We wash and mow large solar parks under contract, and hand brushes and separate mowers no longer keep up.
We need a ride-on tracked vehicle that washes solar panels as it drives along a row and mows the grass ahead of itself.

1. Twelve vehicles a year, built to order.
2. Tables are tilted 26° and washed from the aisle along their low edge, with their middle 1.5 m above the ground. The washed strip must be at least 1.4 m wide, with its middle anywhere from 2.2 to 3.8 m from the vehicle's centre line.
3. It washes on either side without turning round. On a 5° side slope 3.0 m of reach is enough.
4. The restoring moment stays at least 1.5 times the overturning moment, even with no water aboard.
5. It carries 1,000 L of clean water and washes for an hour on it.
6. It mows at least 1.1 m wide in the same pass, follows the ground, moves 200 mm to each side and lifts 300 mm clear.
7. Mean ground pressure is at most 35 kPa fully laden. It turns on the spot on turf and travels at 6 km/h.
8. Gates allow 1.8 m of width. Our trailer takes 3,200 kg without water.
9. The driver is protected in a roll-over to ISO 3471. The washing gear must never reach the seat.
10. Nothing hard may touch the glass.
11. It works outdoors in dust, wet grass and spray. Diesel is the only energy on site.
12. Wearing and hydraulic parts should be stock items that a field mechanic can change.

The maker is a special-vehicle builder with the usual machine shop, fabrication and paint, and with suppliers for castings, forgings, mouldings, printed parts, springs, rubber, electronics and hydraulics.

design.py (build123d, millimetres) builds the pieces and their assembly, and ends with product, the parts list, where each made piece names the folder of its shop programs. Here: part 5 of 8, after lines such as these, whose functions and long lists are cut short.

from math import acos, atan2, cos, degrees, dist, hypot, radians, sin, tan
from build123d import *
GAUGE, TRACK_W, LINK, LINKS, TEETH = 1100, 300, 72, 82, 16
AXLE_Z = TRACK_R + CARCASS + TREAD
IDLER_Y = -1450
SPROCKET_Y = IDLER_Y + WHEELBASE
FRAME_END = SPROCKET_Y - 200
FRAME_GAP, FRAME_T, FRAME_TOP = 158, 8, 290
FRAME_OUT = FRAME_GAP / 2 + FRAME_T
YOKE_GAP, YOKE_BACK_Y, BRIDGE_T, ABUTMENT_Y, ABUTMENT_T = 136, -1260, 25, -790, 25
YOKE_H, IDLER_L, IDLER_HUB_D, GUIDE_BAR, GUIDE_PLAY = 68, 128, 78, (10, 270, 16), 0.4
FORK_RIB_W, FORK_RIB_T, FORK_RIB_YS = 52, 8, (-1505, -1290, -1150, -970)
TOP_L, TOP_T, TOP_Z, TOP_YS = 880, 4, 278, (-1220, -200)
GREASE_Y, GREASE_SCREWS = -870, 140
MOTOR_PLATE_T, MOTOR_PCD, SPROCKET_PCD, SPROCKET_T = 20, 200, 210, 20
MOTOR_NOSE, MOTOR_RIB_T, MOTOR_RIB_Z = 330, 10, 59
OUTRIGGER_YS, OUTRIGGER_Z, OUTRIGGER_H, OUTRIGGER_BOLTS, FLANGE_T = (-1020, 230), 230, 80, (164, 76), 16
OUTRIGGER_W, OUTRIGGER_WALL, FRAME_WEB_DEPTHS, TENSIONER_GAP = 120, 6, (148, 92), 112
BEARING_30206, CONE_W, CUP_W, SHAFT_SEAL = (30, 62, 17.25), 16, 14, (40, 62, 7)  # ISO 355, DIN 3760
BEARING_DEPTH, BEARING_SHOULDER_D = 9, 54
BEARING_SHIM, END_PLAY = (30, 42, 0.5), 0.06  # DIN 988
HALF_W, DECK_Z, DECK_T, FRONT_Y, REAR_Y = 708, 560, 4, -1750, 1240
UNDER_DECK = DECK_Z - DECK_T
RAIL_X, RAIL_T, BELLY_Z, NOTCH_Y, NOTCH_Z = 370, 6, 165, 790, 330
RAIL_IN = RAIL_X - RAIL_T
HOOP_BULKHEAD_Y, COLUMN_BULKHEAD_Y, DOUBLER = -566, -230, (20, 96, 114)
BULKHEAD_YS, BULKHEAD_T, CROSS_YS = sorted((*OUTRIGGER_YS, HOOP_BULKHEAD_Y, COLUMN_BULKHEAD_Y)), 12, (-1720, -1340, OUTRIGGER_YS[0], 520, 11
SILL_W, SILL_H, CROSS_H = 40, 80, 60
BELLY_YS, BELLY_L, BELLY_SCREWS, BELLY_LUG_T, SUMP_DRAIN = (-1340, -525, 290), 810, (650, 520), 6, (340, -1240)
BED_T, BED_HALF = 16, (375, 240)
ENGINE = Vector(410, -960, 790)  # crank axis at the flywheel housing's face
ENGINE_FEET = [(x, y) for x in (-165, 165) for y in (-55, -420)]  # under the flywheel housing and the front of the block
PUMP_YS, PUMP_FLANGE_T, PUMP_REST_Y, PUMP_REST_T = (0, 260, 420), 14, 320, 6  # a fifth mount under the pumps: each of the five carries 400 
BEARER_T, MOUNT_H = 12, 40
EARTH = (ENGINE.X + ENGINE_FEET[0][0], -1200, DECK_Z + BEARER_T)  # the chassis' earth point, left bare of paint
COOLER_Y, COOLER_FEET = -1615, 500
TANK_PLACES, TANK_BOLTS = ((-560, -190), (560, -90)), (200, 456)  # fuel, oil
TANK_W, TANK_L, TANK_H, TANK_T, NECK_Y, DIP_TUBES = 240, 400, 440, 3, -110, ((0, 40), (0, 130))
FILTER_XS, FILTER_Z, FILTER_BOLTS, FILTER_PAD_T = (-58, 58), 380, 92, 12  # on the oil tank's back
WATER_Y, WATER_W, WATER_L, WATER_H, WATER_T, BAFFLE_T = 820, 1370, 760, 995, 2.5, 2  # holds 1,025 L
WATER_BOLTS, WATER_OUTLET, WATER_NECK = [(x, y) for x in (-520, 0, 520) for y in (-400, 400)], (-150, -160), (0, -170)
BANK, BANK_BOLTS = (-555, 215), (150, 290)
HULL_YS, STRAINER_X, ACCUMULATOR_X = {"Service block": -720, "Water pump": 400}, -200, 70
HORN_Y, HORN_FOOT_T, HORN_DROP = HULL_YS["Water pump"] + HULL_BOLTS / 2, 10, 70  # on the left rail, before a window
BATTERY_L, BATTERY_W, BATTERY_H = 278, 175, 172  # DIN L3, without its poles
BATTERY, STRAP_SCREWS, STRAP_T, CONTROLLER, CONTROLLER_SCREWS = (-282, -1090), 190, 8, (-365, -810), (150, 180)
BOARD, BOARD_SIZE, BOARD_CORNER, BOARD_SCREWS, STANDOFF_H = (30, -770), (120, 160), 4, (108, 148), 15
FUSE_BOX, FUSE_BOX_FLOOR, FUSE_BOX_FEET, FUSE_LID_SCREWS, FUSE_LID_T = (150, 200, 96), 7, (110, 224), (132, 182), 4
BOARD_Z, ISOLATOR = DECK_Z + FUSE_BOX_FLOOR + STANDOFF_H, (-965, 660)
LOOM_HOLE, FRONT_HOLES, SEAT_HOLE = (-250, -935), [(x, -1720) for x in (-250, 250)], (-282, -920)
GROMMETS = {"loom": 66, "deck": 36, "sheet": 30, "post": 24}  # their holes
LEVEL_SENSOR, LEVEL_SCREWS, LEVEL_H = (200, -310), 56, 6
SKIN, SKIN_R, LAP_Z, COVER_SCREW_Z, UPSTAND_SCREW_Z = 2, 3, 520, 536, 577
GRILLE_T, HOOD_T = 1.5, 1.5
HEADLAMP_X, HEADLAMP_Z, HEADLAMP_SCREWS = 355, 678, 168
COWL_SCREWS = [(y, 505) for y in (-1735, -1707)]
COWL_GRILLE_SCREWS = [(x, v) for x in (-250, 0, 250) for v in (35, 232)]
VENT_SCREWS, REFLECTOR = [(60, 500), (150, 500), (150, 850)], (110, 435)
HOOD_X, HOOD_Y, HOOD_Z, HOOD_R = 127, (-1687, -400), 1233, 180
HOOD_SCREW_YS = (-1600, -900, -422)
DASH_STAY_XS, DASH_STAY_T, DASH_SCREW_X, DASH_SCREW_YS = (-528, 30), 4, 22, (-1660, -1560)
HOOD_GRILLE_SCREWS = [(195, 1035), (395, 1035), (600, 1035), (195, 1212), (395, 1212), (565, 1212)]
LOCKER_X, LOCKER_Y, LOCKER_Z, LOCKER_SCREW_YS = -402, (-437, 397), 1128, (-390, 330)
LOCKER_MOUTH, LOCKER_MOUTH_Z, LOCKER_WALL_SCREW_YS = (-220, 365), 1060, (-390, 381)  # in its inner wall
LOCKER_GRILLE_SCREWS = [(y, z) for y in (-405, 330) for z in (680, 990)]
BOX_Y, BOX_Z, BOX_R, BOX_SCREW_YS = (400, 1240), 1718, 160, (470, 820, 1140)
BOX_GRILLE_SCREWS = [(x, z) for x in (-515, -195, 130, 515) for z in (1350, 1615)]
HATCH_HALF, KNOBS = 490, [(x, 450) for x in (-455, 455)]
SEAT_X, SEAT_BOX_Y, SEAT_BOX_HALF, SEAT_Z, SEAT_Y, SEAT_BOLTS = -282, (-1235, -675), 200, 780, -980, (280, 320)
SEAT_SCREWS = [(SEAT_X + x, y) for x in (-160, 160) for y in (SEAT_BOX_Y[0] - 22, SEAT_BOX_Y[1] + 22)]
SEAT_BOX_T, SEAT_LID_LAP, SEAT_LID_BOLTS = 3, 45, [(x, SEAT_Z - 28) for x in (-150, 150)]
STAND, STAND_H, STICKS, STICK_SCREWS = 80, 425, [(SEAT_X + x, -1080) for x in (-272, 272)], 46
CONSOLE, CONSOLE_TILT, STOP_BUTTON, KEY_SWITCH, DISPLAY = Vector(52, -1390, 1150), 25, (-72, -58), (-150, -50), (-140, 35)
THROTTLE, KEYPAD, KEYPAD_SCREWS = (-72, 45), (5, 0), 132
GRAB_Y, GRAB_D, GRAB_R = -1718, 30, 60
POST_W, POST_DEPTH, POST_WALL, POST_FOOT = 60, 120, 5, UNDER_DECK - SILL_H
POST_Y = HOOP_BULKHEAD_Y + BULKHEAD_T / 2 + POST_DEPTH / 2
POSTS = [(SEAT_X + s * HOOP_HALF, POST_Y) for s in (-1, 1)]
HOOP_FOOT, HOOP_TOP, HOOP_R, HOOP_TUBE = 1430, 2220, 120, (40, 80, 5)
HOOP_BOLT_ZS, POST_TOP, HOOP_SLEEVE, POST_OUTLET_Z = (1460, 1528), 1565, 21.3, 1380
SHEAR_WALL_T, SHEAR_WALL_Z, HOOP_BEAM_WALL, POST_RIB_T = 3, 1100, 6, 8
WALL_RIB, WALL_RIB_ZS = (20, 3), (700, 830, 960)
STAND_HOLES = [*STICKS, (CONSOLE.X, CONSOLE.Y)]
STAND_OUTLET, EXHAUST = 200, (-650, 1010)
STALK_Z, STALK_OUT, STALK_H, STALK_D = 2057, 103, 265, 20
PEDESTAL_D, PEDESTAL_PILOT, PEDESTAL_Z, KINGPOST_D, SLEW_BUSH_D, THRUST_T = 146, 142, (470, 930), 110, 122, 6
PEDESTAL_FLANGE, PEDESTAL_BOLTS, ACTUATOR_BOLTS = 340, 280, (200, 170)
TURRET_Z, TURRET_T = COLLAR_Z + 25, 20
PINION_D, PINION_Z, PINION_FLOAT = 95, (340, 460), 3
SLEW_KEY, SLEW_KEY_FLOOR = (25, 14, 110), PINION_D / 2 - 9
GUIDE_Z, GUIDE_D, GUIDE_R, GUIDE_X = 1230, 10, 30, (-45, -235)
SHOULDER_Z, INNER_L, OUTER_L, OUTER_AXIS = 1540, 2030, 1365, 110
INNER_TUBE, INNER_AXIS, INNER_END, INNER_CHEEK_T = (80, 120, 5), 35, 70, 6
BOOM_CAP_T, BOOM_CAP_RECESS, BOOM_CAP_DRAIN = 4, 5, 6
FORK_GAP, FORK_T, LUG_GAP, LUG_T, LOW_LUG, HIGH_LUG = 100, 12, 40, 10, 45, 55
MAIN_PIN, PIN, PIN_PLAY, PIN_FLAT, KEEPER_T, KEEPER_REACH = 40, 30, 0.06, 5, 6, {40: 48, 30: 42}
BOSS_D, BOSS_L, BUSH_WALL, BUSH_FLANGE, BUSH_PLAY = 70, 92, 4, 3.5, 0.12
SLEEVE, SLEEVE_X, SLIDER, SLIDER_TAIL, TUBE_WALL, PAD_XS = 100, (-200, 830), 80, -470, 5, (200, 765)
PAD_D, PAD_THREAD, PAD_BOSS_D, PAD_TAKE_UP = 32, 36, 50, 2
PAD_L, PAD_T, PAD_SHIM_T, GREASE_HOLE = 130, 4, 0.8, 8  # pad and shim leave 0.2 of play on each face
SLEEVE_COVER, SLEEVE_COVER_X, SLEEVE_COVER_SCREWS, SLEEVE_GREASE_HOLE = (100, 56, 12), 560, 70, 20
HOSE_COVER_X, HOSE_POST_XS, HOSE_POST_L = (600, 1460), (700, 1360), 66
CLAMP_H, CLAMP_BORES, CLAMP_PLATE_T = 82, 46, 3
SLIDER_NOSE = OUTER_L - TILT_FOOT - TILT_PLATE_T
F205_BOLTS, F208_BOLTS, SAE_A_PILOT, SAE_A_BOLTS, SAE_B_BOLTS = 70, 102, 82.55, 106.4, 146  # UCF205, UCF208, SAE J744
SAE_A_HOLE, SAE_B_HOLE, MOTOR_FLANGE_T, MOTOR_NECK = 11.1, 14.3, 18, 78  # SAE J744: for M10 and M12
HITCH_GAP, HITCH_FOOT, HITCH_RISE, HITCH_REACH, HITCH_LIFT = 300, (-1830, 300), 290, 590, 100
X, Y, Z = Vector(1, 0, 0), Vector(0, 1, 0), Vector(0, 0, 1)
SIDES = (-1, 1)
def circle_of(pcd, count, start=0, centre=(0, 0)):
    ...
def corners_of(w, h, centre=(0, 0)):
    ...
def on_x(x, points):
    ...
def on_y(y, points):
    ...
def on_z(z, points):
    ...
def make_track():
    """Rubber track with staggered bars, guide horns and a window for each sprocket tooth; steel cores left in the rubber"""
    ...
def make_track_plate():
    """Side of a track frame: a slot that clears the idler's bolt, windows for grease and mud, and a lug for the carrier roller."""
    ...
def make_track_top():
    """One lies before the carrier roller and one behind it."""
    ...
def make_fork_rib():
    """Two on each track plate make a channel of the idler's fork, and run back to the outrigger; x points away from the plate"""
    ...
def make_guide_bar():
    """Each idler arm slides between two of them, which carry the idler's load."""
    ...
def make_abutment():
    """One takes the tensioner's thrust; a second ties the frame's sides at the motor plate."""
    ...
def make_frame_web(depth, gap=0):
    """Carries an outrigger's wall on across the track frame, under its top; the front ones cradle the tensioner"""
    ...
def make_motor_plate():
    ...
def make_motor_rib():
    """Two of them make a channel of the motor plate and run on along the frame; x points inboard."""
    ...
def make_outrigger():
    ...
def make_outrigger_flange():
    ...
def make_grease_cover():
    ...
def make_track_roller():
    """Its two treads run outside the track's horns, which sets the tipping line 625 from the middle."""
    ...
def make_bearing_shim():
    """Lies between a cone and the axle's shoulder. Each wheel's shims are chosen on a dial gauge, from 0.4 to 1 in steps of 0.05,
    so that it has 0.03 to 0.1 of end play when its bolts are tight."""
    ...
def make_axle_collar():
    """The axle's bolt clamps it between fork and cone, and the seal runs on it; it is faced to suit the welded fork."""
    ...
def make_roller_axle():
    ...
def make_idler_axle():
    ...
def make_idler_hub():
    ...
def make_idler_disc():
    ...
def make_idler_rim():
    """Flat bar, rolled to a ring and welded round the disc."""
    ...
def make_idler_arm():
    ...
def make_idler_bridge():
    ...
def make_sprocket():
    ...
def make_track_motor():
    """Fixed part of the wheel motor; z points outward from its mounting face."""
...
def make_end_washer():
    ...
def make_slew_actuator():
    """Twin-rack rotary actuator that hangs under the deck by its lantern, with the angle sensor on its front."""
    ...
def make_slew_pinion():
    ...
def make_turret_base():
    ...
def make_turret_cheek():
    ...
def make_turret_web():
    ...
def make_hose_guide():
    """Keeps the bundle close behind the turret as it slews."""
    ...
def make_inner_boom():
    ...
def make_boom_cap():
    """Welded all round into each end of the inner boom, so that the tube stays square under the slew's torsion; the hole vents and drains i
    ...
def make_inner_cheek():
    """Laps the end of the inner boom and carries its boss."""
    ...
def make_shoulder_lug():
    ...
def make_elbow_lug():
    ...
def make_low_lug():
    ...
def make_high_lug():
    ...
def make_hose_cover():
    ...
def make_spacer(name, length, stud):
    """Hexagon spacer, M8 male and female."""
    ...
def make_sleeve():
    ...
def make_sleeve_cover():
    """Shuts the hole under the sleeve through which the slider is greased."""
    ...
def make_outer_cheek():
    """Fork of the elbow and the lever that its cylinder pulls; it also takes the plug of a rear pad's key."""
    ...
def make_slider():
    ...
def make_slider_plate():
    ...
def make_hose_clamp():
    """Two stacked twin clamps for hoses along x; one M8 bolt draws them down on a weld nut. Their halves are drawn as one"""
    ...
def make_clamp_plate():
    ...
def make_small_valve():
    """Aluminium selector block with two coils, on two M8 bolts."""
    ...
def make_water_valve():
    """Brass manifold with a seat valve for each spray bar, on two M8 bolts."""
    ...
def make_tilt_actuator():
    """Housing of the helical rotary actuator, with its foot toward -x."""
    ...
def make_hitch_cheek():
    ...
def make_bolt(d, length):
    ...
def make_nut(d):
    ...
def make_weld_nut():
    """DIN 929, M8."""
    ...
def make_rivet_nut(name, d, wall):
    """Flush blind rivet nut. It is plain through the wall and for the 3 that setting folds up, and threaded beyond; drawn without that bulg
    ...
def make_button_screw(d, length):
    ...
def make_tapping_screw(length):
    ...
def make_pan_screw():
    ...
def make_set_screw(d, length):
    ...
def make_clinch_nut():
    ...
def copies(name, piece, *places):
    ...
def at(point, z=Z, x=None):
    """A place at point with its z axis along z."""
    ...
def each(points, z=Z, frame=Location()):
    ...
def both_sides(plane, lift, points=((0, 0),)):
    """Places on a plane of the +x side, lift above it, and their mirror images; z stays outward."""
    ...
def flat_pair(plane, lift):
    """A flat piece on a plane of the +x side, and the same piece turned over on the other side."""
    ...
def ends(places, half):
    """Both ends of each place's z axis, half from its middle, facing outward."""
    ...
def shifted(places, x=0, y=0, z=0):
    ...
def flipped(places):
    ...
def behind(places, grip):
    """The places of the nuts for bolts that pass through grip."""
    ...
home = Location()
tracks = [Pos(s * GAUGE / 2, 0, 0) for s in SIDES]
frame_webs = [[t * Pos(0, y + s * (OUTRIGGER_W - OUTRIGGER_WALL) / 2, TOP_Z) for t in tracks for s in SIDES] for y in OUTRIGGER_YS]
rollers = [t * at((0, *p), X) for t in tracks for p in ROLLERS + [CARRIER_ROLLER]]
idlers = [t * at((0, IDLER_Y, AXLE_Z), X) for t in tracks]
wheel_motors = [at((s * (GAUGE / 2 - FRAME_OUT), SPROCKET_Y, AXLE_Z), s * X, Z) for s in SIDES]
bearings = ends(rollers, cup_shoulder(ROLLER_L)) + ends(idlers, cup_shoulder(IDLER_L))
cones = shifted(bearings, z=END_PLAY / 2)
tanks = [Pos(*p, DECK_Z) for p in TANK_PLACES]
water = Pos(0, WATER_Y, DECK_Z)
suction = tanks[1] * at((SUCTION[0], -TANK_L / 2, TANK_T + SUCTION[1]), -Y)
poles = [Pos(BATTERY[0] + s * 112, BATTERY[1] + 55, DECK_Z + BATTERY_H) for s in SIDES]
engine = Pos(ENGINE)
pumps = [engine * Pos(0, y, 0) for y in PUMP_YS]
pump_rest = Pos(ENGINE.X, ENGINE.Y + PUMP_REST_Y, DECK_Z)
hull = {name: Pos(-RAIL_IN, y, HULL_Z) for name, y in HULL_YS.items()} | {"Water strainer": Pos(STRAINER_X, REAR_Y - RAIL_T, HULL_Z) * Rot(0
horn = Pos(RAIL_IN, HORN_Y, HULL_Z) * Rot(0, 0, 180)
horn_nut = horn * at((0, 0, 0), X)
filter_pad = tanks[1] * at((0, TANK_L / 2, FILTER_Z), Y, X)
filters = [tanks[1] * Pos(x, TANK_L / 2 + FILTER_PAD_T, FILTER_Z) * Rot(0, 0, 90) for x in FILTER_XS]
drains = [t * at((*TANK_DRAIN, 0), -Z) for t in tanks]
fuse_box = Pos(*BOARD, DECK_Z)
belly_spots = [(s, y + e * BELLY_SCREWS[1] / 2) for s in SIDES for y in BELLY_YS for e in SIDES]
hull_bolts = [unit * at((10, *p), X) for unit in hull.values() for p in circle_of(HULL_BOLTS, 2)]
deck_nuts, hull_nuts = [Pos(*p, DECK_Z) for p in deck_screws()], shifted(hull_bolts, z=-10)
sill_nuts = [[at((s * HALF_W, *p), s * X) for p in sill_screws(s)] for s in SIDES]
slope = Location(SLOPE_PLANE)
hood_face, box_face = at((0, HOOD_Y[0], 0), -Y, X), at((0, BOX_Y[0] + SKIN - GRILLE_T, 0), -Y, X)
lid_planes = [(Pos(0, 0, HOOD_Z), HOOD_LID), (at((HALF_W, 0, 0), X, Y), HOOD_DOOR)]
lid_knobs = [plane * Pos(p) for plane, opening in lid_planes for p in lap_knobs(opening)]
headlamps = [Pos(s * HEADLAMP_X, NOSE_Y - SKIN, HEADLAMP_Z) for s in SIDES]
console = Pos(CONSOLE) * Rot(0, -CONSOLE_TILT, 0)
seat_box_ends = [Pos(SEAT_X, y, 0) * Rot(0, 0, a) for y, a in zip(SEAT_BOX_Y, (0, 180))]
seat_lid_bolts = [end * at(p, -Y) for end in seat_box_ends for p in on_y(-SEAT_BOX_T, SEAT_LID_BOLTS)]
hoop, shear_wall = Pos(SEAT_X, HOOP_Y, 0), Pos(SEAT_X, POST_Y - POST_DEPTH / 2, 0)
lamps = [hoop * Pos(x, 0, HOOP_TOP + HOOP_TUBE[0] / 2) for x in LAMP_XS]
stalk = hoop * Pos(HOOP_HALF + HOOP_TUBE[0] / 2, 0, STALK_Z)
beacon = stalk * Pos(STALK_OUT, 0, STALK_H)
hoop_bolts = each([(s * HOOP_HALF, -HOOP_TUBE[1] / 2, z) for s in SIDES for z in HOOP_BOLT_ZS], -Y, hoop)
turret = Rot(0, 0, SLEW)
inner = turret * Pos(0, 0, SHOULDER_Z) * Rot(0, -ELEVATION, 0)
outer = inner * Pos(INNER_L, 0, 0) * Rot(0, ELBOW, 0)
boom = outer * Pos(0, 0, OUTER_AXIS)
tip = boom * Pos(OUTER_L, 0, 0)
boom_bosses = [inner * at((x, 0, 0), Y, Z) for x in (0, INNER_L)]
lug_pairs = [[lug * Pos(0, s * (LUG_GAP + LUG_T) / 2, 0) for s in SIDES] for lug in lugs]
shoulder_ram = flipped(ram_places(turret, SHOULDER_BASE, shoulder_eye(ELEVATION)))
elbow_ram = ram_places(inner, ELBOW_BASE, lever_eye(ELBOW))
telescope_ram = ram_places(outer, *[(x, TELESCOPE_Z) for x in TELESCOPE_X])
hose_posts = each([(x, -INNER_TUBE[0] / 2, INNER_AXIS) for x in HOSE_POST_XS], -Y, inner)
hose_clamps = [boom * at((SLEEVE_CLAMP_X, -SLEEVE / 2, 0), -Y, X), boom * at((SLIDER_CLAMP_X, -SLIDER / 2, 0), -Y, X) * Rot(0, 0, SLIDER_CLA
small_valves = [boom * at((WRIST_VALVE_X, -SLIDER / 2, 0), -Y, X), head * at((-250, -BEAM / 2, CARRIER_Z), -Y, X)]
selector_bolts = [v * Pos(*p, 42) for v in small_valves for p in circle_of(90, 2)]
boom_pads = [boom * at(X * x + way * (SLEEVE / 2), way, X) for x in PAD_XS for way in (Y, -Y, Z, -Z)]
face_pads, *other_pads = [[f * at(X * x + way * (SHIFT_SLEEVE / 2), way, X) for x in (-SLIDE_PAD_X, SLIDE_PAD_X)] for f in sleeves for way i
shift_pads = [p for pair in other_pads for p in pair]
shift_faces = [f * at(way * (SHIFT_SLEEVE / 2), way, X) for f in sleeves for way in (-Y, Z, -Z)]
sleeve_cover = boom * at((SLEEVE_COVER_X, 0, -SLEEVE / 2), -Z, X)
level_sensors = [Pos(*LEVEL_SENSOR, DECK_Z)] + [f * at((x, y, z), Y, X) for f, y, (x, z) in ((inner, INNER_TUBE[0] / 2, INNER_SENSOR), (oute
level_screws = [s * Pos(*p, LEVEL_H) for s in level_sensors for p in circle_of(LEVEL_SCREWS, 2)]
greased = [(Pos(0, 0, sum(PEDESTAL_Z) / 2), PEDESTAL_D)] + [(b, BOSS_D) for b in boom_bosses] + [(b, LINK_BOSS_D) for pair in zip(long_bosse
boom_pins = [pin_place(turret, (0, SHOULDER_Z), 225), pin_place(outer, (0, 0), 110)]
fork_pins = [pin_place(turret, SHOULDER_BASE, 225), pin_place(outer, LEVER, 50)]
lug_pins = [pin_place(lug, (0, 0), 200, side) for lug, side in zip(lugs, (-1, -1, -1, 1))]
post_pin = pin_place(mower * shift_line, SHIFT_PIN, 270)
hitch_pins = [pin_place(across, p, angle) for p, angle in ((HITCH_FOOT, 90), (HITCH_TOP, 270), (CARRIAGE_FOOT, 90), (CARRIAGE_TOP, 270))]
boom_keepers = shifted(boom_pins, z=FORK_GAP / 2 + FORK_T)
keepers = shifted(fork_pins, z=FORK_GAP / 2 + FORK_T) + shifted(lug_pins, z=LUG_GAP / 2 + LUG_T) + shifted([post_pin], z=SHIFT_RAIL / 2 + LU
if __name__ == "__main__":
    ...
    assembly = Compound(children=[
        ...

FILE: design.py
        *copies("Bulkhead", make_bulkhead(), [Pos(0, y, 0) for y in BULKHEAD_YS]),  # Bulkhead
        *copies("Rail doubler", make_rail_doubler(), [Pos(s * (RAIL_IN - DOUBLER[0] / 2), y, OUTRIGGER_Z) * Rot(0, 0, a) for s in SIDES for y in OUTRIGGER_YS for a in (0, 180)]),  # Rail doubler
        *copies("Belly lug", make_belly_lug(), [Pos(s * RAIL_IN, y, BELLY_Z) * Rot(0, 0, 90 + 90 * s) for s, y in belly_spots]),  # Belly lug
        *copies("Nose plate", make_nose_plate(), Pos(0, FRONT_Y, 0)),  # Nose plate
        *copies("Nose beam", make_nose_beam(), Pos(0, FRONT_Y + 30, HITCH_FOOT[1] - 10)),  # Nose beam
        *copies("Post rib", make_post_rib(), [Pos(POSTS[1][0] + s * (POST_W + POST_RIB_T) / 2, 0, 0) for s in SIDES]),  # Post rib
        *copies("Hoop beam", make_hoop_beam(), Pos((POSTS[0][0] + POST_W / 2 - RAIL_X) / 2, POST_Y, UNDER_DECK - SILL_H / 2)),  # Hoop beam
        *copies("Tail plate", make_tail_plate(), Pos(0, REAR_Y, 0)),  # Tail plate
        *copies("Deck", make_deck(), Pos(0, 0, DECK_Z)),  # Deck
        *copies("Left sill", make_left_sill(), Pos(HALF_W - SILL_W / 2, 0, UNDER_DECK - SILL_H / 2)),  # Left sill
        *copies("Right sill", make_right_sill(), Pos(SILL_W / 2 - HALF_W, 0, UNDER_DECK - SILL_H / 2)),  # Right sill
        *copies("Deck bearer", make_deck_bearer(), [Pos(s * (HALF_W - SILL_W + RAIL_X) / 2, y, UNDER_DECK - CROSS_H / 2) for s in SIDES for y in CROSS_YS]),  # Deck bearer
        *copies("Loom grommet", make_grommet(GROMMETS["loom"], DECK_T), Pos(*LOOM_HOLE, DECK_Z)),  # Loom grommet
        *copies("Deck grommet", make_grommet(GROMMETS["deck"], DECK_T), each(on_z(DECK_Z, FRONT_HOLES)), each(on_z(UNDER_DECK, STAND_HOLES), -Z)),  # Deck grommet
        *copies("Small grommet", make_grommet(GROMMETS["sheet"], 3), Pos(*SEAT_HOLE, SEAT_Z), at(CONSOLE - (STAND / 2, 0, STAND_OUTLET), -X)),  # Small grommet
        *copies("Post grommet", make_grommet(GROMMETS["post"], POST_WALL), [at((x, y + POST_DEPTH / 2, POST_OUTLET_Z), Y) for x, y in POSTS]),  # Post grommet
        *copies("Weld nut", make_weld_nut(), hose_clamps, behind(seat_lid_bolts, 2 * SEAT_BOX_T)),  # Weld nut
        *copies("Chassis nut", make_rivet_nut("Chassis nut", 8, DECK_T), deck_nuts, hull_nuts, horn_nut),  # Chassis nut
        *copies("Sill nut", make_rivet_nut("Sill nut", 6, 3), *sill_nuts),  # Sill nut
        *copies("Column bed", make_column_bed(), Pos(0, 0, DECK_Z)),  # Column bed
        *copies("Engine bearer", make_engine_bearer(), [Pos(ENGINE.X + x, ENGINE.Y, DECK_Z) for x, _ in ENGINE_FEET[::2]]),  # Engine bearer
        *copies("Rest bearer", make_rest_bearer(), pump_rest),  # Rest bearer
        *copies("Battery stop", make_battery_stop(), [Pos(*BATTERY, DECK_Z) * Rot(0, 0, a) for a in (180, 0)]),  # Battery stop
        *copies("Hood upstand", make_hood_upstand(), Pos(HOOD_X + 3, 0, 0)),  # Hood upstand
        *copies("Locker upstand", make_locker_upstand(), Pos(LOCKER_X - 3, 0, 0)),  # Locker upstand
        *copies("Hitch cheek", make_hitch_cheek(), [Pos(s * (HITCH_GAP + FORK_T) / 2, 0, 0) for s in SIDES]),  # Hitch cheek
        *copies("Hoop post", make_hoop_post(), [Pos(p) for p in POSTS]),  # Hoop post
        *copies("Shear wall", make_shear_wall(), shear_wall),  # Shear wall
        *copies("Wall rib", make_wall_rib(), [shear_wall * Pos(0, -SHEAR_WALL_T - WALL_RIB[0] / 2, z) for z in WALL_RIB_ZS]),  # Wall rib
        *copies("Stick stand", make_stick_stand(), [at((*p, DECK_Z + STAND_H / 2), X, Z) for p in STICKS]),  # Stick stand
        *copies("Stick plate", make_stick_plate(), [Pos(*p, DECK_Z + STAND_H) for p in STICKS]),  # Stick plate
        *copies("Console stand", make_console_stand(), Pos(CONSOLE)),  # Console stand
        *copies("Console", make_console(), console),  # Console
        *copies("Belly panel", make_belly_panel(), [Pos(0, y, BELLY_Z) for y in BELLY_YS]),  # Belly panel
        *copies("Belly screw", make_bolt(8, 12), [at((s * BELLY_SCREWS[0] / 2, y, BELLY_Z - SKIN), -Z) for s, y in belly_spots]),  # Belly screw

        *copies("Track plate", make_track_plate(), [t * Pos(s * (FRAME_GAP + FRAME_T) / 2, 0, 0) for t in tracks for s in SIDES]),  # Track plate
        *copies("Track top", make_track_top(), [t * Pos(0, y, TOP_Z) for t in tracks for y in TOP_YS]),  # Track top
        *copies("Fork rib", make_fork_rib(), [t * at((s * FRAME_OUT, 0, OUTRIGGER_Z + e * (OUTRIGGER_H + FORK_RIB_T) / 2), s * Z, s * X) for t in tracks for s in SIDES for e in SIDES]),  # Fork rib
        *copies("Guide bar", make_guide_bar(), [t * Pos(s * (FRAME_GAP - GUIDE_BAR[0]) / 2, IDLER_Y - 40 + GUIDE_BAR[1] / 2, AXLE_Z + e * ((YOKE_H + GUIDE_BAR[2]) / 2 + GUIDE_PLAY)) for t in tracks for s in SIDES for e in SIDES]),  # Guide bar
        *copies("Abutment", make_abutment(), [t * Pos(0, y, AXLE_Z) for t in tracks for y in (ABUTMENT_Y, FRAME_END - ABUTMENT_T - 4)]),  # Abutment
        *copies("Front frame web", make_frame_web(FRAME_WEB_DEPTHS[0], TENSIONER_GAP), frame_webs[0]),  # Front frame web
        *copies("Rear frame web", make_frame_web(FRAME_WEB_DEPTHS[1]), frame_webs[1]),  # Rear frame web
        *copies("Motor plate", make_motor_plate(), [Pos(s * (GAUGE / 2 - FRAME_OUT - MOTOR_PLATE_T / 2), SPROCKET_Y, AXLE_Z) for s in SIDES]),  # Motor plate
        *copies("Motor rib", make_motor_rib(), [at((s * (GAUGE / 2 - FRAME_OUT), 0, AXLE_Z + e * MOTOR_RIB_Z), -s * Z, -s * X) for s in SIDES for e in SIDES]),  # Motor rib
        *copies("Outrigger", make_outrigger(), [Pos(s * (GAUGE / 2 - FRAME_OUT + RAIL_X + FLANGE_T) / 2, y, OUTRIGGER_Z) for s in SIDES for y in OUTRIGGER_YS]),  # Outrigger
        *copies("Outrigger flange", make_outrigger_flange(), [Pos(s * (RAIL_X + FLANGE_T / 2), y, OUTRIGGER_Z) for s in SIDES for y in OUTRIGGER_YS]),  # Outrigger flange
        *copies("Outrigger bolt", make_bolt(16, 45), [at((s * (RAIL_IN - DOUBLER[0]), *p), -s * X) for s in SIDES for y in OUTRIGGER_YS for p in corners_of(*OUTRIGGER_BOLTS, (y, OUTRIGGER_Z))]),  # Outrigger bolt
        *copies("Track roller", make_track_roller(), rollers),  # Track roller
        *copies("Roller axle", make_roller_axle(), rollers),  # Roller axle
        *copies("Axle bolt", make_bolt(16, 30), ends(rollers, FRAME_OUT)),  # Axle bolt
        *copies("Bearing shim", make_bearing_shim(), shifted(cones, z=BEARING_30206[2] - CONE_W - BEARING_SHIM[2])),  # Bearing shim
        *copies("Bearing cone", make_bearing_cone(), cones),  # Bearing cone
        *copies("Bearing cup", make_bearing_cup(), bearings),  # Bearing cup
        *copies("Axle collar", make_axle_collar(), shifted(cones, z=BEARING_30206[2])),  # Axle collar
        *copies("Shaft seal", make_shaft_seal(), shifted(bearings, z=BEARING_30206[2] + BEARING_DEPTH - SHAFT_SEAL[2])),  # Shaft seal
        *copies("Idler hub", make_idler_hub(), idlers),  # Idler hub
        *copies("Idler disc", make_idler_disc(), idlers),  # Idler disc
        *copies("Idler rim", make_idler_rim(), idlers),  # Idler rim

        *copies("Idler axle", make_idler_axle(), idlers),  # Idler axle
        *copies("Idler arm", make_idler_arm(), [t * Pos(s * (YOKE_GAP / 2 + 5), IDLER_Y, AXLE_Z) for t in tracks for s in SIDES]),  # Idler arm
        *copies("Idler bridge", make_idler_bridge(), shifted(tracks, y=YOKE_BACK_Y, z=AXLE_Z)),  # Idler bridge
        *copies("Idler bolt", make_bolt(16, 30), ends(idlers, YOKE_GAP / 2 + 10)),  # Idler bolt
        *copies("Tensioner", make_tensioner(), [t * at((0, YOKE_BACK_Y + BRIDGE_T, AXLE_Z), Y, X) for t in tracks]),  # Tensioner
        *copies("Tensioner bolt", make_bolt(16, 45), [t * at((0, ABUTMENT_Y + ABUTMENT_T, AXLE_Z), Y) for t in tracks]),  # Tensioner bolt
        *copies("Grease cover", make_grease_cover(), [Pos(s * (GAUGE / 2 + FRAME_OUT + 1.5), GREASE_Y, AXLE_Z) for s in SIDES]),  # Grease cover
        *copies("Grease cover screw", make_button_screw(6, 10), [at((s * (GAUGE / 2 + FRAME_OUT + 3), GREASE_Y + e * GREASE_SCREWS / 2, AXLE_Z), s * X) for s in SIDES for e in SIDES]),  # Grease cover screw
        *copies("Track motor", make_track_motor(), wheel_motors),  # Track motor
        *copies("Track hub", make_track_hub(), wheel_motors),  # Track hub
        *copies("Track motor bolt", make_bolt(12, 35), [m * at((*p, -MOTOR_PLATE_T), -Z) for m in wheel_motors for p in circle_of(MOTOR_PCD, 8, 22.5)]),  # Track motor bolt
        *copies("Sprocket", make_sprocket(), shifted(wheel_motors, z=FRAME_OUT)),  # Sprocket
        *copies("Sprocket bolt", make_bolt(12, 40), [m * Pos(*p, FRAME_OUT + SPROCKET_T / 2) for m in wheel_motors for p in circle_of(SPROCKET_PCD, 8)]),  # Sprocket bolt
        *copies("Track", make_track(), shifted(tracks, y=IDLER_Y, z=AXLE_Z)),  # Track

        *copies("Engine mount", make_engine_mount(), [Pos(ENGINE.X + x, ENGINE.Y + y, DECK_Z + BEARER_T) for x, y in ENGINE_FEET], pump_rest * Pos(0, 0, BEARER_T)),  # Engine mount
        *copies("Earth bolt", make_bolt(8, 10), Pos(EARTH)),  # Earth bolt
        *copies("Engine", make_engine(), engine),  # Engine
        *copies("Engine bolt", make_bolt(10, 25), [Pos(ENGINE.X + x, ENGINE.Y + y, DECK_Z + BEARER_T + MOUNT_H + 12) for x, y in ENGINE_FEET]),  # Engine bolt
        *copies("Track pump", make_pump("Track pump", 101.6, SAE_B_BOLTS, SAE_B_HOLE, 55, PUMP_YS[1], [(50, 110), (95, 110), (150, 110), (195, 110)]), pumps[0]),  # Track pump
        *copies("Mower pump", make_pump("Mower pump", SAE_A_PILOT, SAE_A_BOLTS, SAE_A_HOLE, 36, PUMP_YS[2] - PUMP_YS[1], [(55, 110), (100, 110)]), pumps[1]),  # Mower pump
        *copies("Gear pump", make_pump("Gear pump", SAE_A_PILOT, SAE_A_BOLTS, SAE_A_HOLE, 36, 100, [(50, 110)]), pumps[2]),  # Gear pump
        *copies("Pump bolt", make_bolt(12, 35), each(on_y(PUMP_FLANGE_T, circle_of(SAE_B_BOLTS, 2)), Y, pumps[0])),  # Pump bolt
        *copies("Stack bolt", make_bolt(10, 35), [b for pump, rest in zip(pumps[1:], (PUMP_REST_T, 0)) for b in each(on_y(PUMP_FLANGE_T + rest, circle_of(SAE_A_BOLTS, 2)), Y, pump)]),  # Stack bolt
        *copies("Pump rest", make_pump_rest(), engine),  # Pump rest
        *copies("Rest bolt", make_bolt(10, 20), pump_rest * Pos(0, 0, BEARER_T + MOUNT_H + PUMP_REST_T)),  # Rest bolt
        *copies("Air filter", make_can(280, (0, 0, 270), Z, 50), engine * at((-120, -20, 260), Y, X)),  # Air filter
        *copies("Silencer", make_can(420, (20, ENGINE.Z + 240 - EXHAUST[1], EXHAUST[0] - ENGINE.Y + 20), X, HALF_W - ENGINE.X - 156), engine * at((130, -20, 240), Y, X)),  # Silencer
        *copies("Can bolt", make_bolt(10, 20), each(on_y(-12, can_bolts(-120, 260) + can_bolts(130, 240)), Y, engine)),  # Can bolt
        *copies("Cooler", make_cooler(), Pos(ENGINE.X, COOLER_Y, DECK_Z)),  # Cooler
        *copies("Cooler bolt", make_bolt(8, 25), each(on_z(DECK_Z + 6, circle_of(COOLER_FEET, 2, 0, (ENGINE.X, COOLER_Y))))),  # Cooler bolt
        *copies("Tank base", make_tank_base(), tanks),  # Tank base
        *copies("Tank wall", make_tank_wall(), [tanks[k] * Pos(0, 0, TANK_T) * Rot(0, 0, a) for k, a in ((0, 0), (0, 180), (1, 180))]),  # Tank wall
        *copies("Oil wall", make_oil_wall(), tanks[1] * Pos(0, 0, TANK_T)),  # Oil wall
        *copies("Suction spigot", make_suction_spigot(), suction),  # Suction spigot
        *copies("Filter pad", make_filter_pad(), filter_pad),  # Filter pad
        *copies("Drain socket", make_drain_socket(), drains),  # Drain socket
        *copies("Drain plug", make_drain_plug(), shifted(drains, z=16)),  # Drain plug
        *copies("Tank lid", make_tank_lid(), shifted(tanks, z=TANK_T + TANK_H)),  # Tank lid
        *copies("Tank neck", make_tank_neck(), shifted(tanks, y=NECK_Y, z=2 * TANK_T + TANK_H)),  # Tank neck
        *copies("Dip tube", make_dip_tube(), [t * Pos(*p, 40) for t in tanks for p in DIP_TUBES]),  # Dip tube
        *copies("Tank cap", make_filler_cap(60, 300), shifted(tanks, y=NECK_Y, z=2 * TANK_T + TANK_H + 130)),  # Tank cap
        *copies("Tank bolt", make_bolt(8, 20), [t * Pos(*p, TANK_T) for t in tanks for p in corners_of(*TANK_BOLTS)], [water * Pos(*p, WATER_T) for p in WATER_BOLTS]),  # Tank bolt
        *copies("Water base", make_water_base(), water),  # Water base
        *copies("Water wall", make_water_wall(), [water * Pos(0, 0, WATER_T) * Rot(0, 0, a) for a in (0, 180)]),  # Water wall
        *copies("Water baffle", make_water_baffle(), [water * Pos(k * WATER_W / 4, 0, WATER_T) for k in (-1, 0, 1)]),  # Water baffle
        *copies("Water tie", make_water_tie(), [water * Pos(0, 0, WATER_T) * Rot(0, 0, a) for a in (0, 180)]),  # Water tie
        *copies("Water lid", make_water_lid(), water * Pos(0, 0, WATER_T + WATER_H)),  # Water lid
        *copies("Water neck", make_water_neck(), water * Pos(*WATER_NECK, WATER_T + WATER_H + BAFFLE_T)),  # Water neck
        *copies("Water outlet", make_water_outlet(), water * Pos(*WATER_OUTLET, -50)),  # Water outlet
        *copies("Water cap", make_filler_cap(160), water * Pos(*WATER_NECK, WATER_T + WATER_H + BAFFLE_T + 70)),  # Water cap
        *copies("Valve bank", make_valve_bank(), Pos(*BANK, DECK_Z)),  # Valve bank
        *copies("Bank bolt", make_bolt(8, 25), each(on_z(DECK_Z + 8, corners_of(*BANK_BOLTS, BANK)))),  # Bank bolt
        *copies("Service block", make_service_block(), hull["Service block"]),  # Service block
        *copies("Accumulator", make_accumulator(), hull["Service block"] * at((ACCUMULATOR_X, 0, -60), -Z)),  # Accumulator
        *copies("Water pump", make_water_pump(), hull["Water pump"]),  # Water pump
        *copies("Water strainer", make_water_strainer(), hull["Water strainer"]),  # Water strainer
        *copies("Pressure filter", make_oil_filter(72, 170), filters[0]),  # Pressure filter
        *copies("Return filter", make_oil_filter(96, 150), filters[1]),  # Return filter
        *copies("Filter bolt", make_bolt(8, 20), [f * at((10, *p), X) for f in filters for p in circle_of(FILTER_BOLTS, 2)]),  # Filter bolt
        *copies("Hull bolt", make_bolt(8, 30), hull_bolts, horn_nut * Pos(0, 0, HORN_FOOT_T)),  # Hull bolt
        *copies("Horn", make_horn(), horn),  # Horn
        *copies("Battery", make_battery(), Pos(*BATTERY, DECK_Z)),  # Battery
        *copies("Minus clamp", make_pole_clamp(), poles[0]),  # Minus clamp
        *copies("Plus clamp", make_pole_clamp(), poles[1]),  # Plus clamp
        *copies("Battery strap", make_battery_strap(), Pos(*BATTERY, DECK_Z + BATTERY_H)),  # Battery strap
        *copies("Strap screw", make_bolt(8, 200), each(on_z(DECK_Z + BATTERY_H + STRAP_T, circle_of(STRAP_SCREWS, 2, 90, BATTERY)))),  # Strap screw
        *copies("Controller", make_controller(), Pos(*CONTROLLER, DECK_Z)),  # Controller
        *copies("Controller screw", make_button_screw(5, 10), each(on_z(DECK_Z + 5, corners_of(*CONTROLLER_SCREWS, CONTROLLER)))),  # Controller screw
        *copies("Fuse box", make_fuse_box(), fuse_box),  # Fuse box
        *copies("Fuse box screw", make_button_screw(5, 10), each(on_z(5, corners_of(*FUSE_BOX_FEET)), Z, fuse_box)),  # Fuse box screw
        *copies("Standoff", make_standoff(), each(on_z(FUSE_BOX_FLOOR, corners_of(*BOARD_SCREWS)), Z, fuse_box)),  # Standoff
        *copies("Relay board", make_relay_board(), Pos(*BOARD, BOARD_Z)),  # Relay board
        *copies("Board screw", make_pan_screw(), each(on_z(BOARD_Z + 1.6, corners_of(*BOARD_SCREWS, BOARD)))),  # Board screw
        *copies("Fuse lid", make_fuse_lid(), fuse_box * Pos(0, 0, FUSE_BOX[2])),  # Fuse lid
        *copies("Fuse lid screw", make_button_screw(5, 12), each(on_z(FUSE_BOX[2] + FUSE_LID_T, corners_of(*FUSE_LID_SCREWS)), Z, fuse_box)),  # Fuse lid screw
        *copies("Level sensor", make_level_sensor(), level_sensors),  # Level sensor
        *copies("Level sensor nut", make_rivet_nut("Level sensor nut", 6, INNER_TUBE[2]), shifted(level_screws[2:4], z=-LEVEL_H)),  # Level sensor nut
        *copies("Level sensor screw", make_button_screw(6, 20), level_screws),  # Level sensor screw

        *copies("Cowl front", make_cowl_front(), home),  # Cowl front
        *copies("Left corner", make_left_corner(), home),  # Left corner
        *copies("Right corner", make_right_corner(), home),  # Right corner
        *copies("Dash", make_dash(), home),  # Dash
        *copies("Dash stay", make_dash_stay(), [Pos(x, 0, 0) for x in DASH_STAY_XS]),  # Dash stay
        *copies("Dash screw", make_bolt(8, 20), each(on_z(DECK_Z + DASH_STAY_T, dash_screws()))),  # Dash screw
        *copies("Grab rail", make_grab_rail(), Pos(0, GRAB_Y, 0)),  # Grab rail
        *copies("Grab bar", make_grab_bar(), home),  # Grab bar
        *copies("Cowl grille", make_cowl_grille(), slope * Pos(0, 0, -GRILLE_T / 2)),  # Cowl grille
        *copies("Vent grille", make_vent_grille(), flat_pair(FACET_PLANE, -GRILLE_T / 2)),  # Vent grille
        *copies("Cowl grille screw", make_tapping_screw(13), each(on_z(SKIN, COWL_GRILLE_SCREWS), Z, slope), both_sides(FACET_PLANE, SKIN, VENT_SCREWS)),  # Cowl grille screw
        *copies("Headlamp", make_headlamp(), headlamps),  # Headlamp
        *copies("Headlamp lens", make_lens(140, 60), shifted(headlamps, y=-2)),  # Headlamp lens
        *copies("Headlamp screw", make_tapping_screw(16), [h * at((s * HEADLAMP_SCREWS / 2, -6, 0), -Y) for h in headlamps for s in SIDES]),  # Headlamp screw
        *copies("Reflector", make_reflector(), [p * Rot(0, 0, 90) for p in both_sides(FACET_PLANE, SKIN, [REFLECTOR])]),  # Reflector
        *copies("Reflector nut", make_nut(6), flipped(both_sides(FACET_PLANE, 0, [REFLECTOR]))),  # Reflector nut
        *copies("Cowl screw", make_button_screw(6, 16), [at((s * (HALF_W + SKIN), *p), s * X) for s in SIDES for p in COWL_SCREWS]),  # Cowl screw
        *copies("Hood shell", make_hood_shell(), home),  # Hood shell
        *copies("Hood front", make_hood_front(), home),  # Hood front
        *copies("Hood back", make_hood_back(), home),  # Hood back
        *copies("Hood grille", make_hood_grille(), hood_face * Pos(0, 0, -HOOD_T - GRILLE_T / 2)),  # Hood grille
        *copies("Hood grille screw", make_tapping_screw(13), each(on_z(0, HOOD_GRILLE_SCREWS), Z, hood_face)),  # Hood grille screw
        *copies("Hood screw", make_button_screw(6, 16), each([(HALF_W + HOOD_T, y, COVER_SCREW_Z) for y in HOOD_SCREW_YS], X), each([(HOOD_X - HOOD_T, y, UPSTAND_SCREW_Z) for y in HOOD_SCREW_YS], -X)),  # Hood screw
        *copies("Hood lid", make_hood_lid(), lid_planes[0][0] * Pos(0, 0, HOOD_T)),  # Hood lid
        *copies("Hood door", make_hood_door(), lid_planes[1][0] * Pos(0, 0, HOOD_T)),  # Hood door
        *copies("Hood nut", make_clinch_nut(), flipped(lid_knobs)),  # Hood nut
        *copies("Hood knob", make_wing_knob(), shifted(lid_knobs, z=2 * HOOD_T)),  # Hood knob
        *copies("Locker shell", make_locker_shell(), home),  # Locker shell
        *copies("Locker front", make_locker_front(), home),  # Locker front
        *copies("Locker grille", make_locker_grille(), at((GRILLE_T / 2 - HALF_W, 0, 0), X, Y)),  # Locker grille
        *copies("Locker grille screw", make_tapping_screw(13), each(on_x(-HALF_W - HOOD_T, LOCKER_GRILLE_SCREWS), -X)),  # Locker grille screw
        *copies("Locker screw", make_button_screw(6, 16), each([(-HALF_W - HOOD_T, y, COVER_SCREW_Z) for y in LOCKER_SCREW_YS], -X), each([(LOCKER_X + HOOD_T, y, UPSTAND_SCREW_Z) for y in LOCKER_WALL_SCREW_YS], X)),  # Locker screw
        *copies("Box shell", make_box_shell(), home),  # Box shell
        *copies("Box front", make_box_front(), home),  # Box front
        *copies("Box back", make_box_back(), home),  # Box back
        *copies("Box grille", make_box_grille(), box_face * Pos(0, 0, -1.5 * GRILLE_T)),  # Box grille
        *copies("Box grille screw", make_tapping_screw(13), each(on_z(0, BOX_GRILLE_SCREWS), Z, box_face)),  # Box grille screw
        *copies("Box screw", make_button_screw(6, 16), [at((s * (HALF_W + GRILLE_T), y, COVER_SCREW_Z), s * X) for s in SIDES for y in BOX_SCREW_YS]),  # Box screw
        *copies("Hatch nut", make_clinch_nut(), each(on_z(BOX_Z, KNOBS), -Z)),  # Hatch nut
        *copies("Hatch", make_hatch(), home),  # Hatch
        *copies("Hatch knob", make_knob(), each(on_z(BOX_Z + GRILLE_T + SKIN, KNOBS))),  # Hatch knob

        *copies("Seat box", make_seat_box(), seat_box_ends),  # Seat box
        *copies("Seat box side", make_seat_box_side(), [Pos(SEAT_X + s * (SEAT_BOX_HALF - 8), 0, 0) for s in SIDES]),  # Seat box side
        *copies("Seat lid", make_seat_lid(), home),  # Seat lid
        *copies("Seat lid bolt", make_bolt(8, 16), seat_lid_bolts),  # Seat lid bolt
        *copies("Seat", make_seat(), Pos(SEAT_X, SEAT_Y, SEAT_Z)),  # Seat
        *copies("Seat bolt", make_bolt(8, 16), each(on_z(SEAT_Z - 3, corners_of(*SEAT_BOLTS, (SEAT_X, SEAT_Y))), -Z)),  # Seat bolt
        *copies("Seat box screw", make_button_screw(8, 20), each(on_z(DECK_Z + 3, SEAT_SCREWS))),  # Seat box screw
        *copies("Joystick", make_joystick(), [Pos(*p, DECK_Z + STAND_H + 5) for p in STICKS]),  # Joystick
        *copies("Joystick screw", make_button_screw(5, 12), each(on_z(DECK_Z + STAND_H + 11, [q for p in STICKS for q in corners_of(STICK_SCREWS, STICK_SCREWS, p)]))),  # Joystick screw
        *copies("Stop button", make_panel_unit(22, [(16, 0), (16, 10), (10, 12), (10, 24), (25, 24), (25, 36, 6), (0, 42)]), console * Pos(*STOP_BUTTON, SKIN)),  # Stop button
        *copies("Key switch", make_panel_unit(22, [(15, 0), (15, 8), (5, 10), (5, 26), (0, 26)]), console * Pos(*KEY_SWITCH, SKIN)),  # Key switch
        *copies("Gauge", make_panel_unit(52, [(31, 0), (30, 7), (26, 7), (25, 4), (0, 4)]), console * Pos(*DISPLAY, SKIN)),  # Gauge
        *copies("Throttle dial", make_panel_unit(22, [(20, 0), (20, 3), (15, 4), (13, 22, 3), (0, 22)]), console * Pos(*THROTTLE, SKIN)),  # Throttle dial
        *copies("Keypad", make_keypad(), console * Pos(*KEYPAD, SKIN)),  # Keypad
        *copies("Keypad screw", make_tapping_screw(16), each(on_z(SKIN + 5, circle_of(KEYPAD_SCREWS, 2, 90, KEYPAD)), Z, console)),  # Keypad screw
        *copies("Isolator", make_panel_unit(22, [(24, 0), (24, 6), (12, 8), (12, 22), (20, 24), (20, 32, 3), (0, 32)]), at((SEAT_X - SEAT_BOX_HALF + 8 - SKIN / 2, *ISOLATOR), -X)),  # Isolator
        *copies("Roll hoop", make_roll_hoop(), hoop),  # Roll hoop
        *copies("Beacon stalk", make_beacon_stalk(), stalk),  # Beacon stalk
        *copies("Hoop sleeve", make_hoop_sleeve(), shifted(hoop_bolts, z=-HOOP_TUBE[1])),  # Hoop sleeve
        *copies("Post sleeve", make_post_sleeve(), shifted(hoop_bolts, z=-HOOP_TUBE[1] - POST_DEPTH)),  # Post sleeve
        *copies("Hoop bolt", make_bolt(14, 220), hoop_bolts),  # Hoop bolt
        *copies("Hoop nut", make_nut(14), behind(hoop_bolts, HOOP_TUBE[1] + POST_DEPTH)),  # Hoop nut
        *copies("Post plug", make_tube_plug(), [Pos(*p, POST_TOP) for p in POSTS]),  # Post plug
        *copies("Work lamp", make_work_lamp(), lamps),  # Work lamp
        *copies("Work lamp lens", make_lens(112, 68), shifted(lamps, y=-32, z=60)),  # Work lamp lens
        *copies("Lamp nut", make_nut(10), behind(lamps, HOOP_TUBE[0])),  # Lamp nut
        *copies("Beacon base", make_beacon_base(), beacon),  # Beacon base
        *copies("Beacon lens", make_beacon_lens(), beacon),  # Beacon lens
        *copies("Beacon screw", make_set_screw(8, 10), beacon * at((STALK_D / 2 + 10, 0, -28), X)),  # Beacon screw

        *copies("Pedestal", make_pedestal(), home),  # Pedestal
        *copies("Pedestal flange", make_pedestal_flange(), Pos(0, 0, DECK_Z + BED_T)),  # Pedestal flange
        *copies("Pedestal gusset", make_pedestal_gusset(), [Pos(0, 0, DECK_Z + 2 * BED_T) * Rot(0, 0, 22.5 + a) for a in range(0, 360, 90)]),  # Pedestal gusset
        *copies("Pedestal bolt", make_bolt(16, 35), each(on_z(DECK_Z + 2 * BED_T, pedestal_bolts()))),  # Pedestal bolt
        *copies("Slew bush", make_slew_bush(), ends([Pos(0, 0, sum(PEDESTAL_Z) / 2)], (PEDESTAL_Z[1] - PEDESTAL_Z[0]) / 2)),  # Slew bush
        *copies("Grease nipple", make_grease_nipple(), [place * at((d / 2, 0, 0), X) for place, d in greased], shift_faces[0] * Pos(0, 0, LUG_T), shift_faces[3]),  # Grease nipple
        *copies("Slew actuator", make_slew_actuator(), home),  # Slew actuator
        *copies("Actuator bolt", make_bolt(16, 45), each(on_z(UNDER_DECK - 20, corners_of(*ACTUATOR_BOLTS)), -Z)),  # Actuator bolt
        *copies("Slew pinion", make_slew_pinion(), turret),  # Slew pinion
        *copies("Kingpost", make_kingpost(), turret),  # Kingpost
        *copies("Kingpost key", make_key(*SLEW_KEY), [turret * Rot(0, 0, a) * Pos(SLEW_KEY_FLOOR, 0, sum(PINION_Z) / 2) for a in (0, 180)]),  # Kingpost key
        *copies("End washer", make_end_washer(), Pos(0, 0, PINION_Z[0] - 7 - PINION_FLOAT)),  # End washer
        *copies("Kingpost bolt", make_bolt(16, 35), at((0, 0, PINION_Z[0] - 7 - PINION_FLOAT), -Z)),  # Kingpost bolt
        *copies("Turret base", make_turret_base(), turret * Pos(0, 0, TURRET_Z)),  # Turret base
        *copies("Turret cheek", make_turret_cheek(), [turret * Pos(0, s * (FORK_GAP + FORK_T) / 2, 0) for s in SIDES]),  # Turret cheek
        *copies("Turret web", make_turret_web(), turret * Pos(-62, 0, 0)),  # Turret web
        *copies("Hose guide", make_hose_guide(), turret * Pos(0, 0, GUIDE_Z) * Rot(90, 0, 0)),  # Hose guide

        *copies("Inner boom", make_inner_boom(), inner),  # Inner boom
        *copies("Boom cap", make_boom_cap(), [inner * Pos(x, 0, INNER_AXIS) * Rot(0, 0, a) * Pos(INNER_END + BOOM_CAP_RECESS, 0, 0) for x, a in ((0, 0), (INNER_L, 180))]),  # Boom cap
        *copies("Inner cheek", make_inner_cheek(), [inner * Pos(x, s * (INNER_TUBE[0] + INNER_CHEEK_T) / 2, 0) * Rot(0, 0, a) for x, a in ((0, 0), (INNER_L, 180)) for s in SIDES]),  # Inner cheek
        *copies("Boom boss", make_boom_boss(), boom_bosses),  # Boom boss
        *copies("Boom bush", make_boom_bush(), ends(boom_bosses, BOSS_L / 2 + 0.2)),  # Boom bush
        *copies("Shoulder lug", make_shoulder_lug(), lug_pairs[0]),  # Shoulder lug
        *copies("Elbow lug", make_elbow_lug(), lug_pairs[1]),  # Elbow lug
        *copies("Low lug", make_low_lug(), lug_pairs[2]),  # Low lug
        *copies("High lug", make_high_lug(), lug_pairs[3]),  # High lug
        *copies("Tube nut", make_rivet_nut("Tube nut", 8, TUBE_WALL), hose_posts, shifted(selector_bolts, z=-42)),  # Tube nut
        *copies("Hose post", make_spacer("Hose post", HOSE_POST_L, 18), hose_posts),  # Hose post
        *copies("Hose cover", make_hose_cover(), inner * Pos(0, -INNER_TUBE[0] / 2, INNER_AXIS)),  # Hose cover
        *copies("Hose cover screw", make_button_screw(8, 12), shifted(hose_posts, z=HOSE_POST_L + SKIN)),  # Hose cover screw
        *copies("Shoulder barrel", make_barrel(*SHOULDER_RAM[0], valve="top"), shoulder_ram[0]),  # Shoulder barrel
        *copies("Shoulder rod", make_rod(*SHOULDER_RAM[1]), shoulder_ram[1]),  # Shoulder rod
        *copies("Elbow barrel", make_barrel(*ELBOW_RAM[0], valve="side"), elbow_ram[0]),  # Elbow barrel
        *copies("Elbow rod", make_rod(*ELBOW_RAM[1]), elbow_ram[1]),  # Elbow rod
        *copies("Sleeve", make_sleeve(), boom),  # Sleeve
        *copies("Outer cheek", make_outer_cheek(), [outer * Pos(0, s * (FORK_GAP + FORK_T) / 2, 0) for s in SIDES]),  # Outer cheek
        *copies("Pad shim", make_pad_shim(), shifted(boom_pads, z=-TUBE_WALL)),  # Pad shim
        *copies("Wear pad", make_wear_pad(), shifted(boom_pads, z=-TUBE_WALL - PAD_SHIM_T)),  # Wear pad
        *copies("Shift shim", make_shift_shim(), shifted(shift_faces, z=-TUBE_WALL)),  # Shift shim
        *copies("Shift pad", make_shift_pad(), shifted(shift_faces, z=-TUBE_WALL - PAD_SHIM_T)),  # Shift pad

        *copies("Pad key", make_pad_key(), boom_pads, face_pads, shift_pads),  # Pad key
        *copies("Pad boss", make_pad_boss(), boom_pads[2:], shift_pads),  # Pad boss
        *copies("Pad plug", make_pad_plug(), shifted(boom_pads + shift_pads, z=PAD_TAKE_UP)),  # Pad plug
        *copies("Sleeve cover", make_sleeve_cover(), sleeve_cover),  # Sleeve cover
        *copies("Sleeve cover screw", make_bolt(8, 20), each(on_z(SLEEVE_COVER[2], circle_of(SLEEVE_COVER_SCREWS, 2)), Z, sleeve_cover)),  # Sleeve cover screw
        *copies("Slider", make_slider(), boom),  # Slider
        *copies("Slider plate", make_slider_plate(), boom * Pos(SLIDER_NOSE, 0, 0)),  # Slider plate
        *copies("Telescope barrel", make_barrel(*TELESCOPE_RAM[0], valve="side", sensor=True), telescope_ram[0]),  # Telescope barrel
        *copies("Telescope rod", make_rod(*TELESCOPE_RAM[1]), telescope_ram[1]),  # Telescope rod
        *copies("Hose clamp", make_hose_clamp(), hose_clamps),  # Hose clamp
        *copies("Clamp plate", make_clamp_plate(), shifted(hose_clamps, z=CLAMP_H)),  # Clamp plate
        *copies("Clamp bolt", make_bolt(8, 90), shifted(hose_clamps, z=CLAMP_H + CLAMP_PLATE_T)),  # Clamp bolt
        *copies("Selector valve", make_small_valve(), small_valves[0]),  # Selector valve
        *copies("Water valve", make_water_valve(), small_valves[1]),  # Water valve
        *copies("Selector bolt", make_bolt(8, 60), selector_bolts),  # Selector bolt
        *copies("Boom pin", make_boom_pin(), boom_pins),  # Boom pin
        *copies("Fork pin", make_fork_pin(), fork_pins),  # Fork pin
        *copies("Lug pin", make_lug_pin(), lug_pins),  # Lug pin
        *copies("Post pin", make_post_pin(), post_pin),  # Post pin
        *copies("Hitch pin", make_hitch_pin(), hitch_pins),  # Hitch pin
        *copies("Boom keeper", make_boom_keeper(), boom_keepers),  # Boom keeper
        *copies("Pin keeper", make_pin_keeper(), keepers),  # Pin keeper
        *copies("Keeper bolt", make_bolt(10, 16), shifted(keepers, KEEPER_REACH[PIN], z=KEEPER_T), shifted(boom_keepers, KEEPER_REACH[MAIN_PIN], z=KEEPER_T)),  # Keeper bolt

        *copies("Tilt actuator", make_tilt_actuator(), tip),  # Tilt actuator
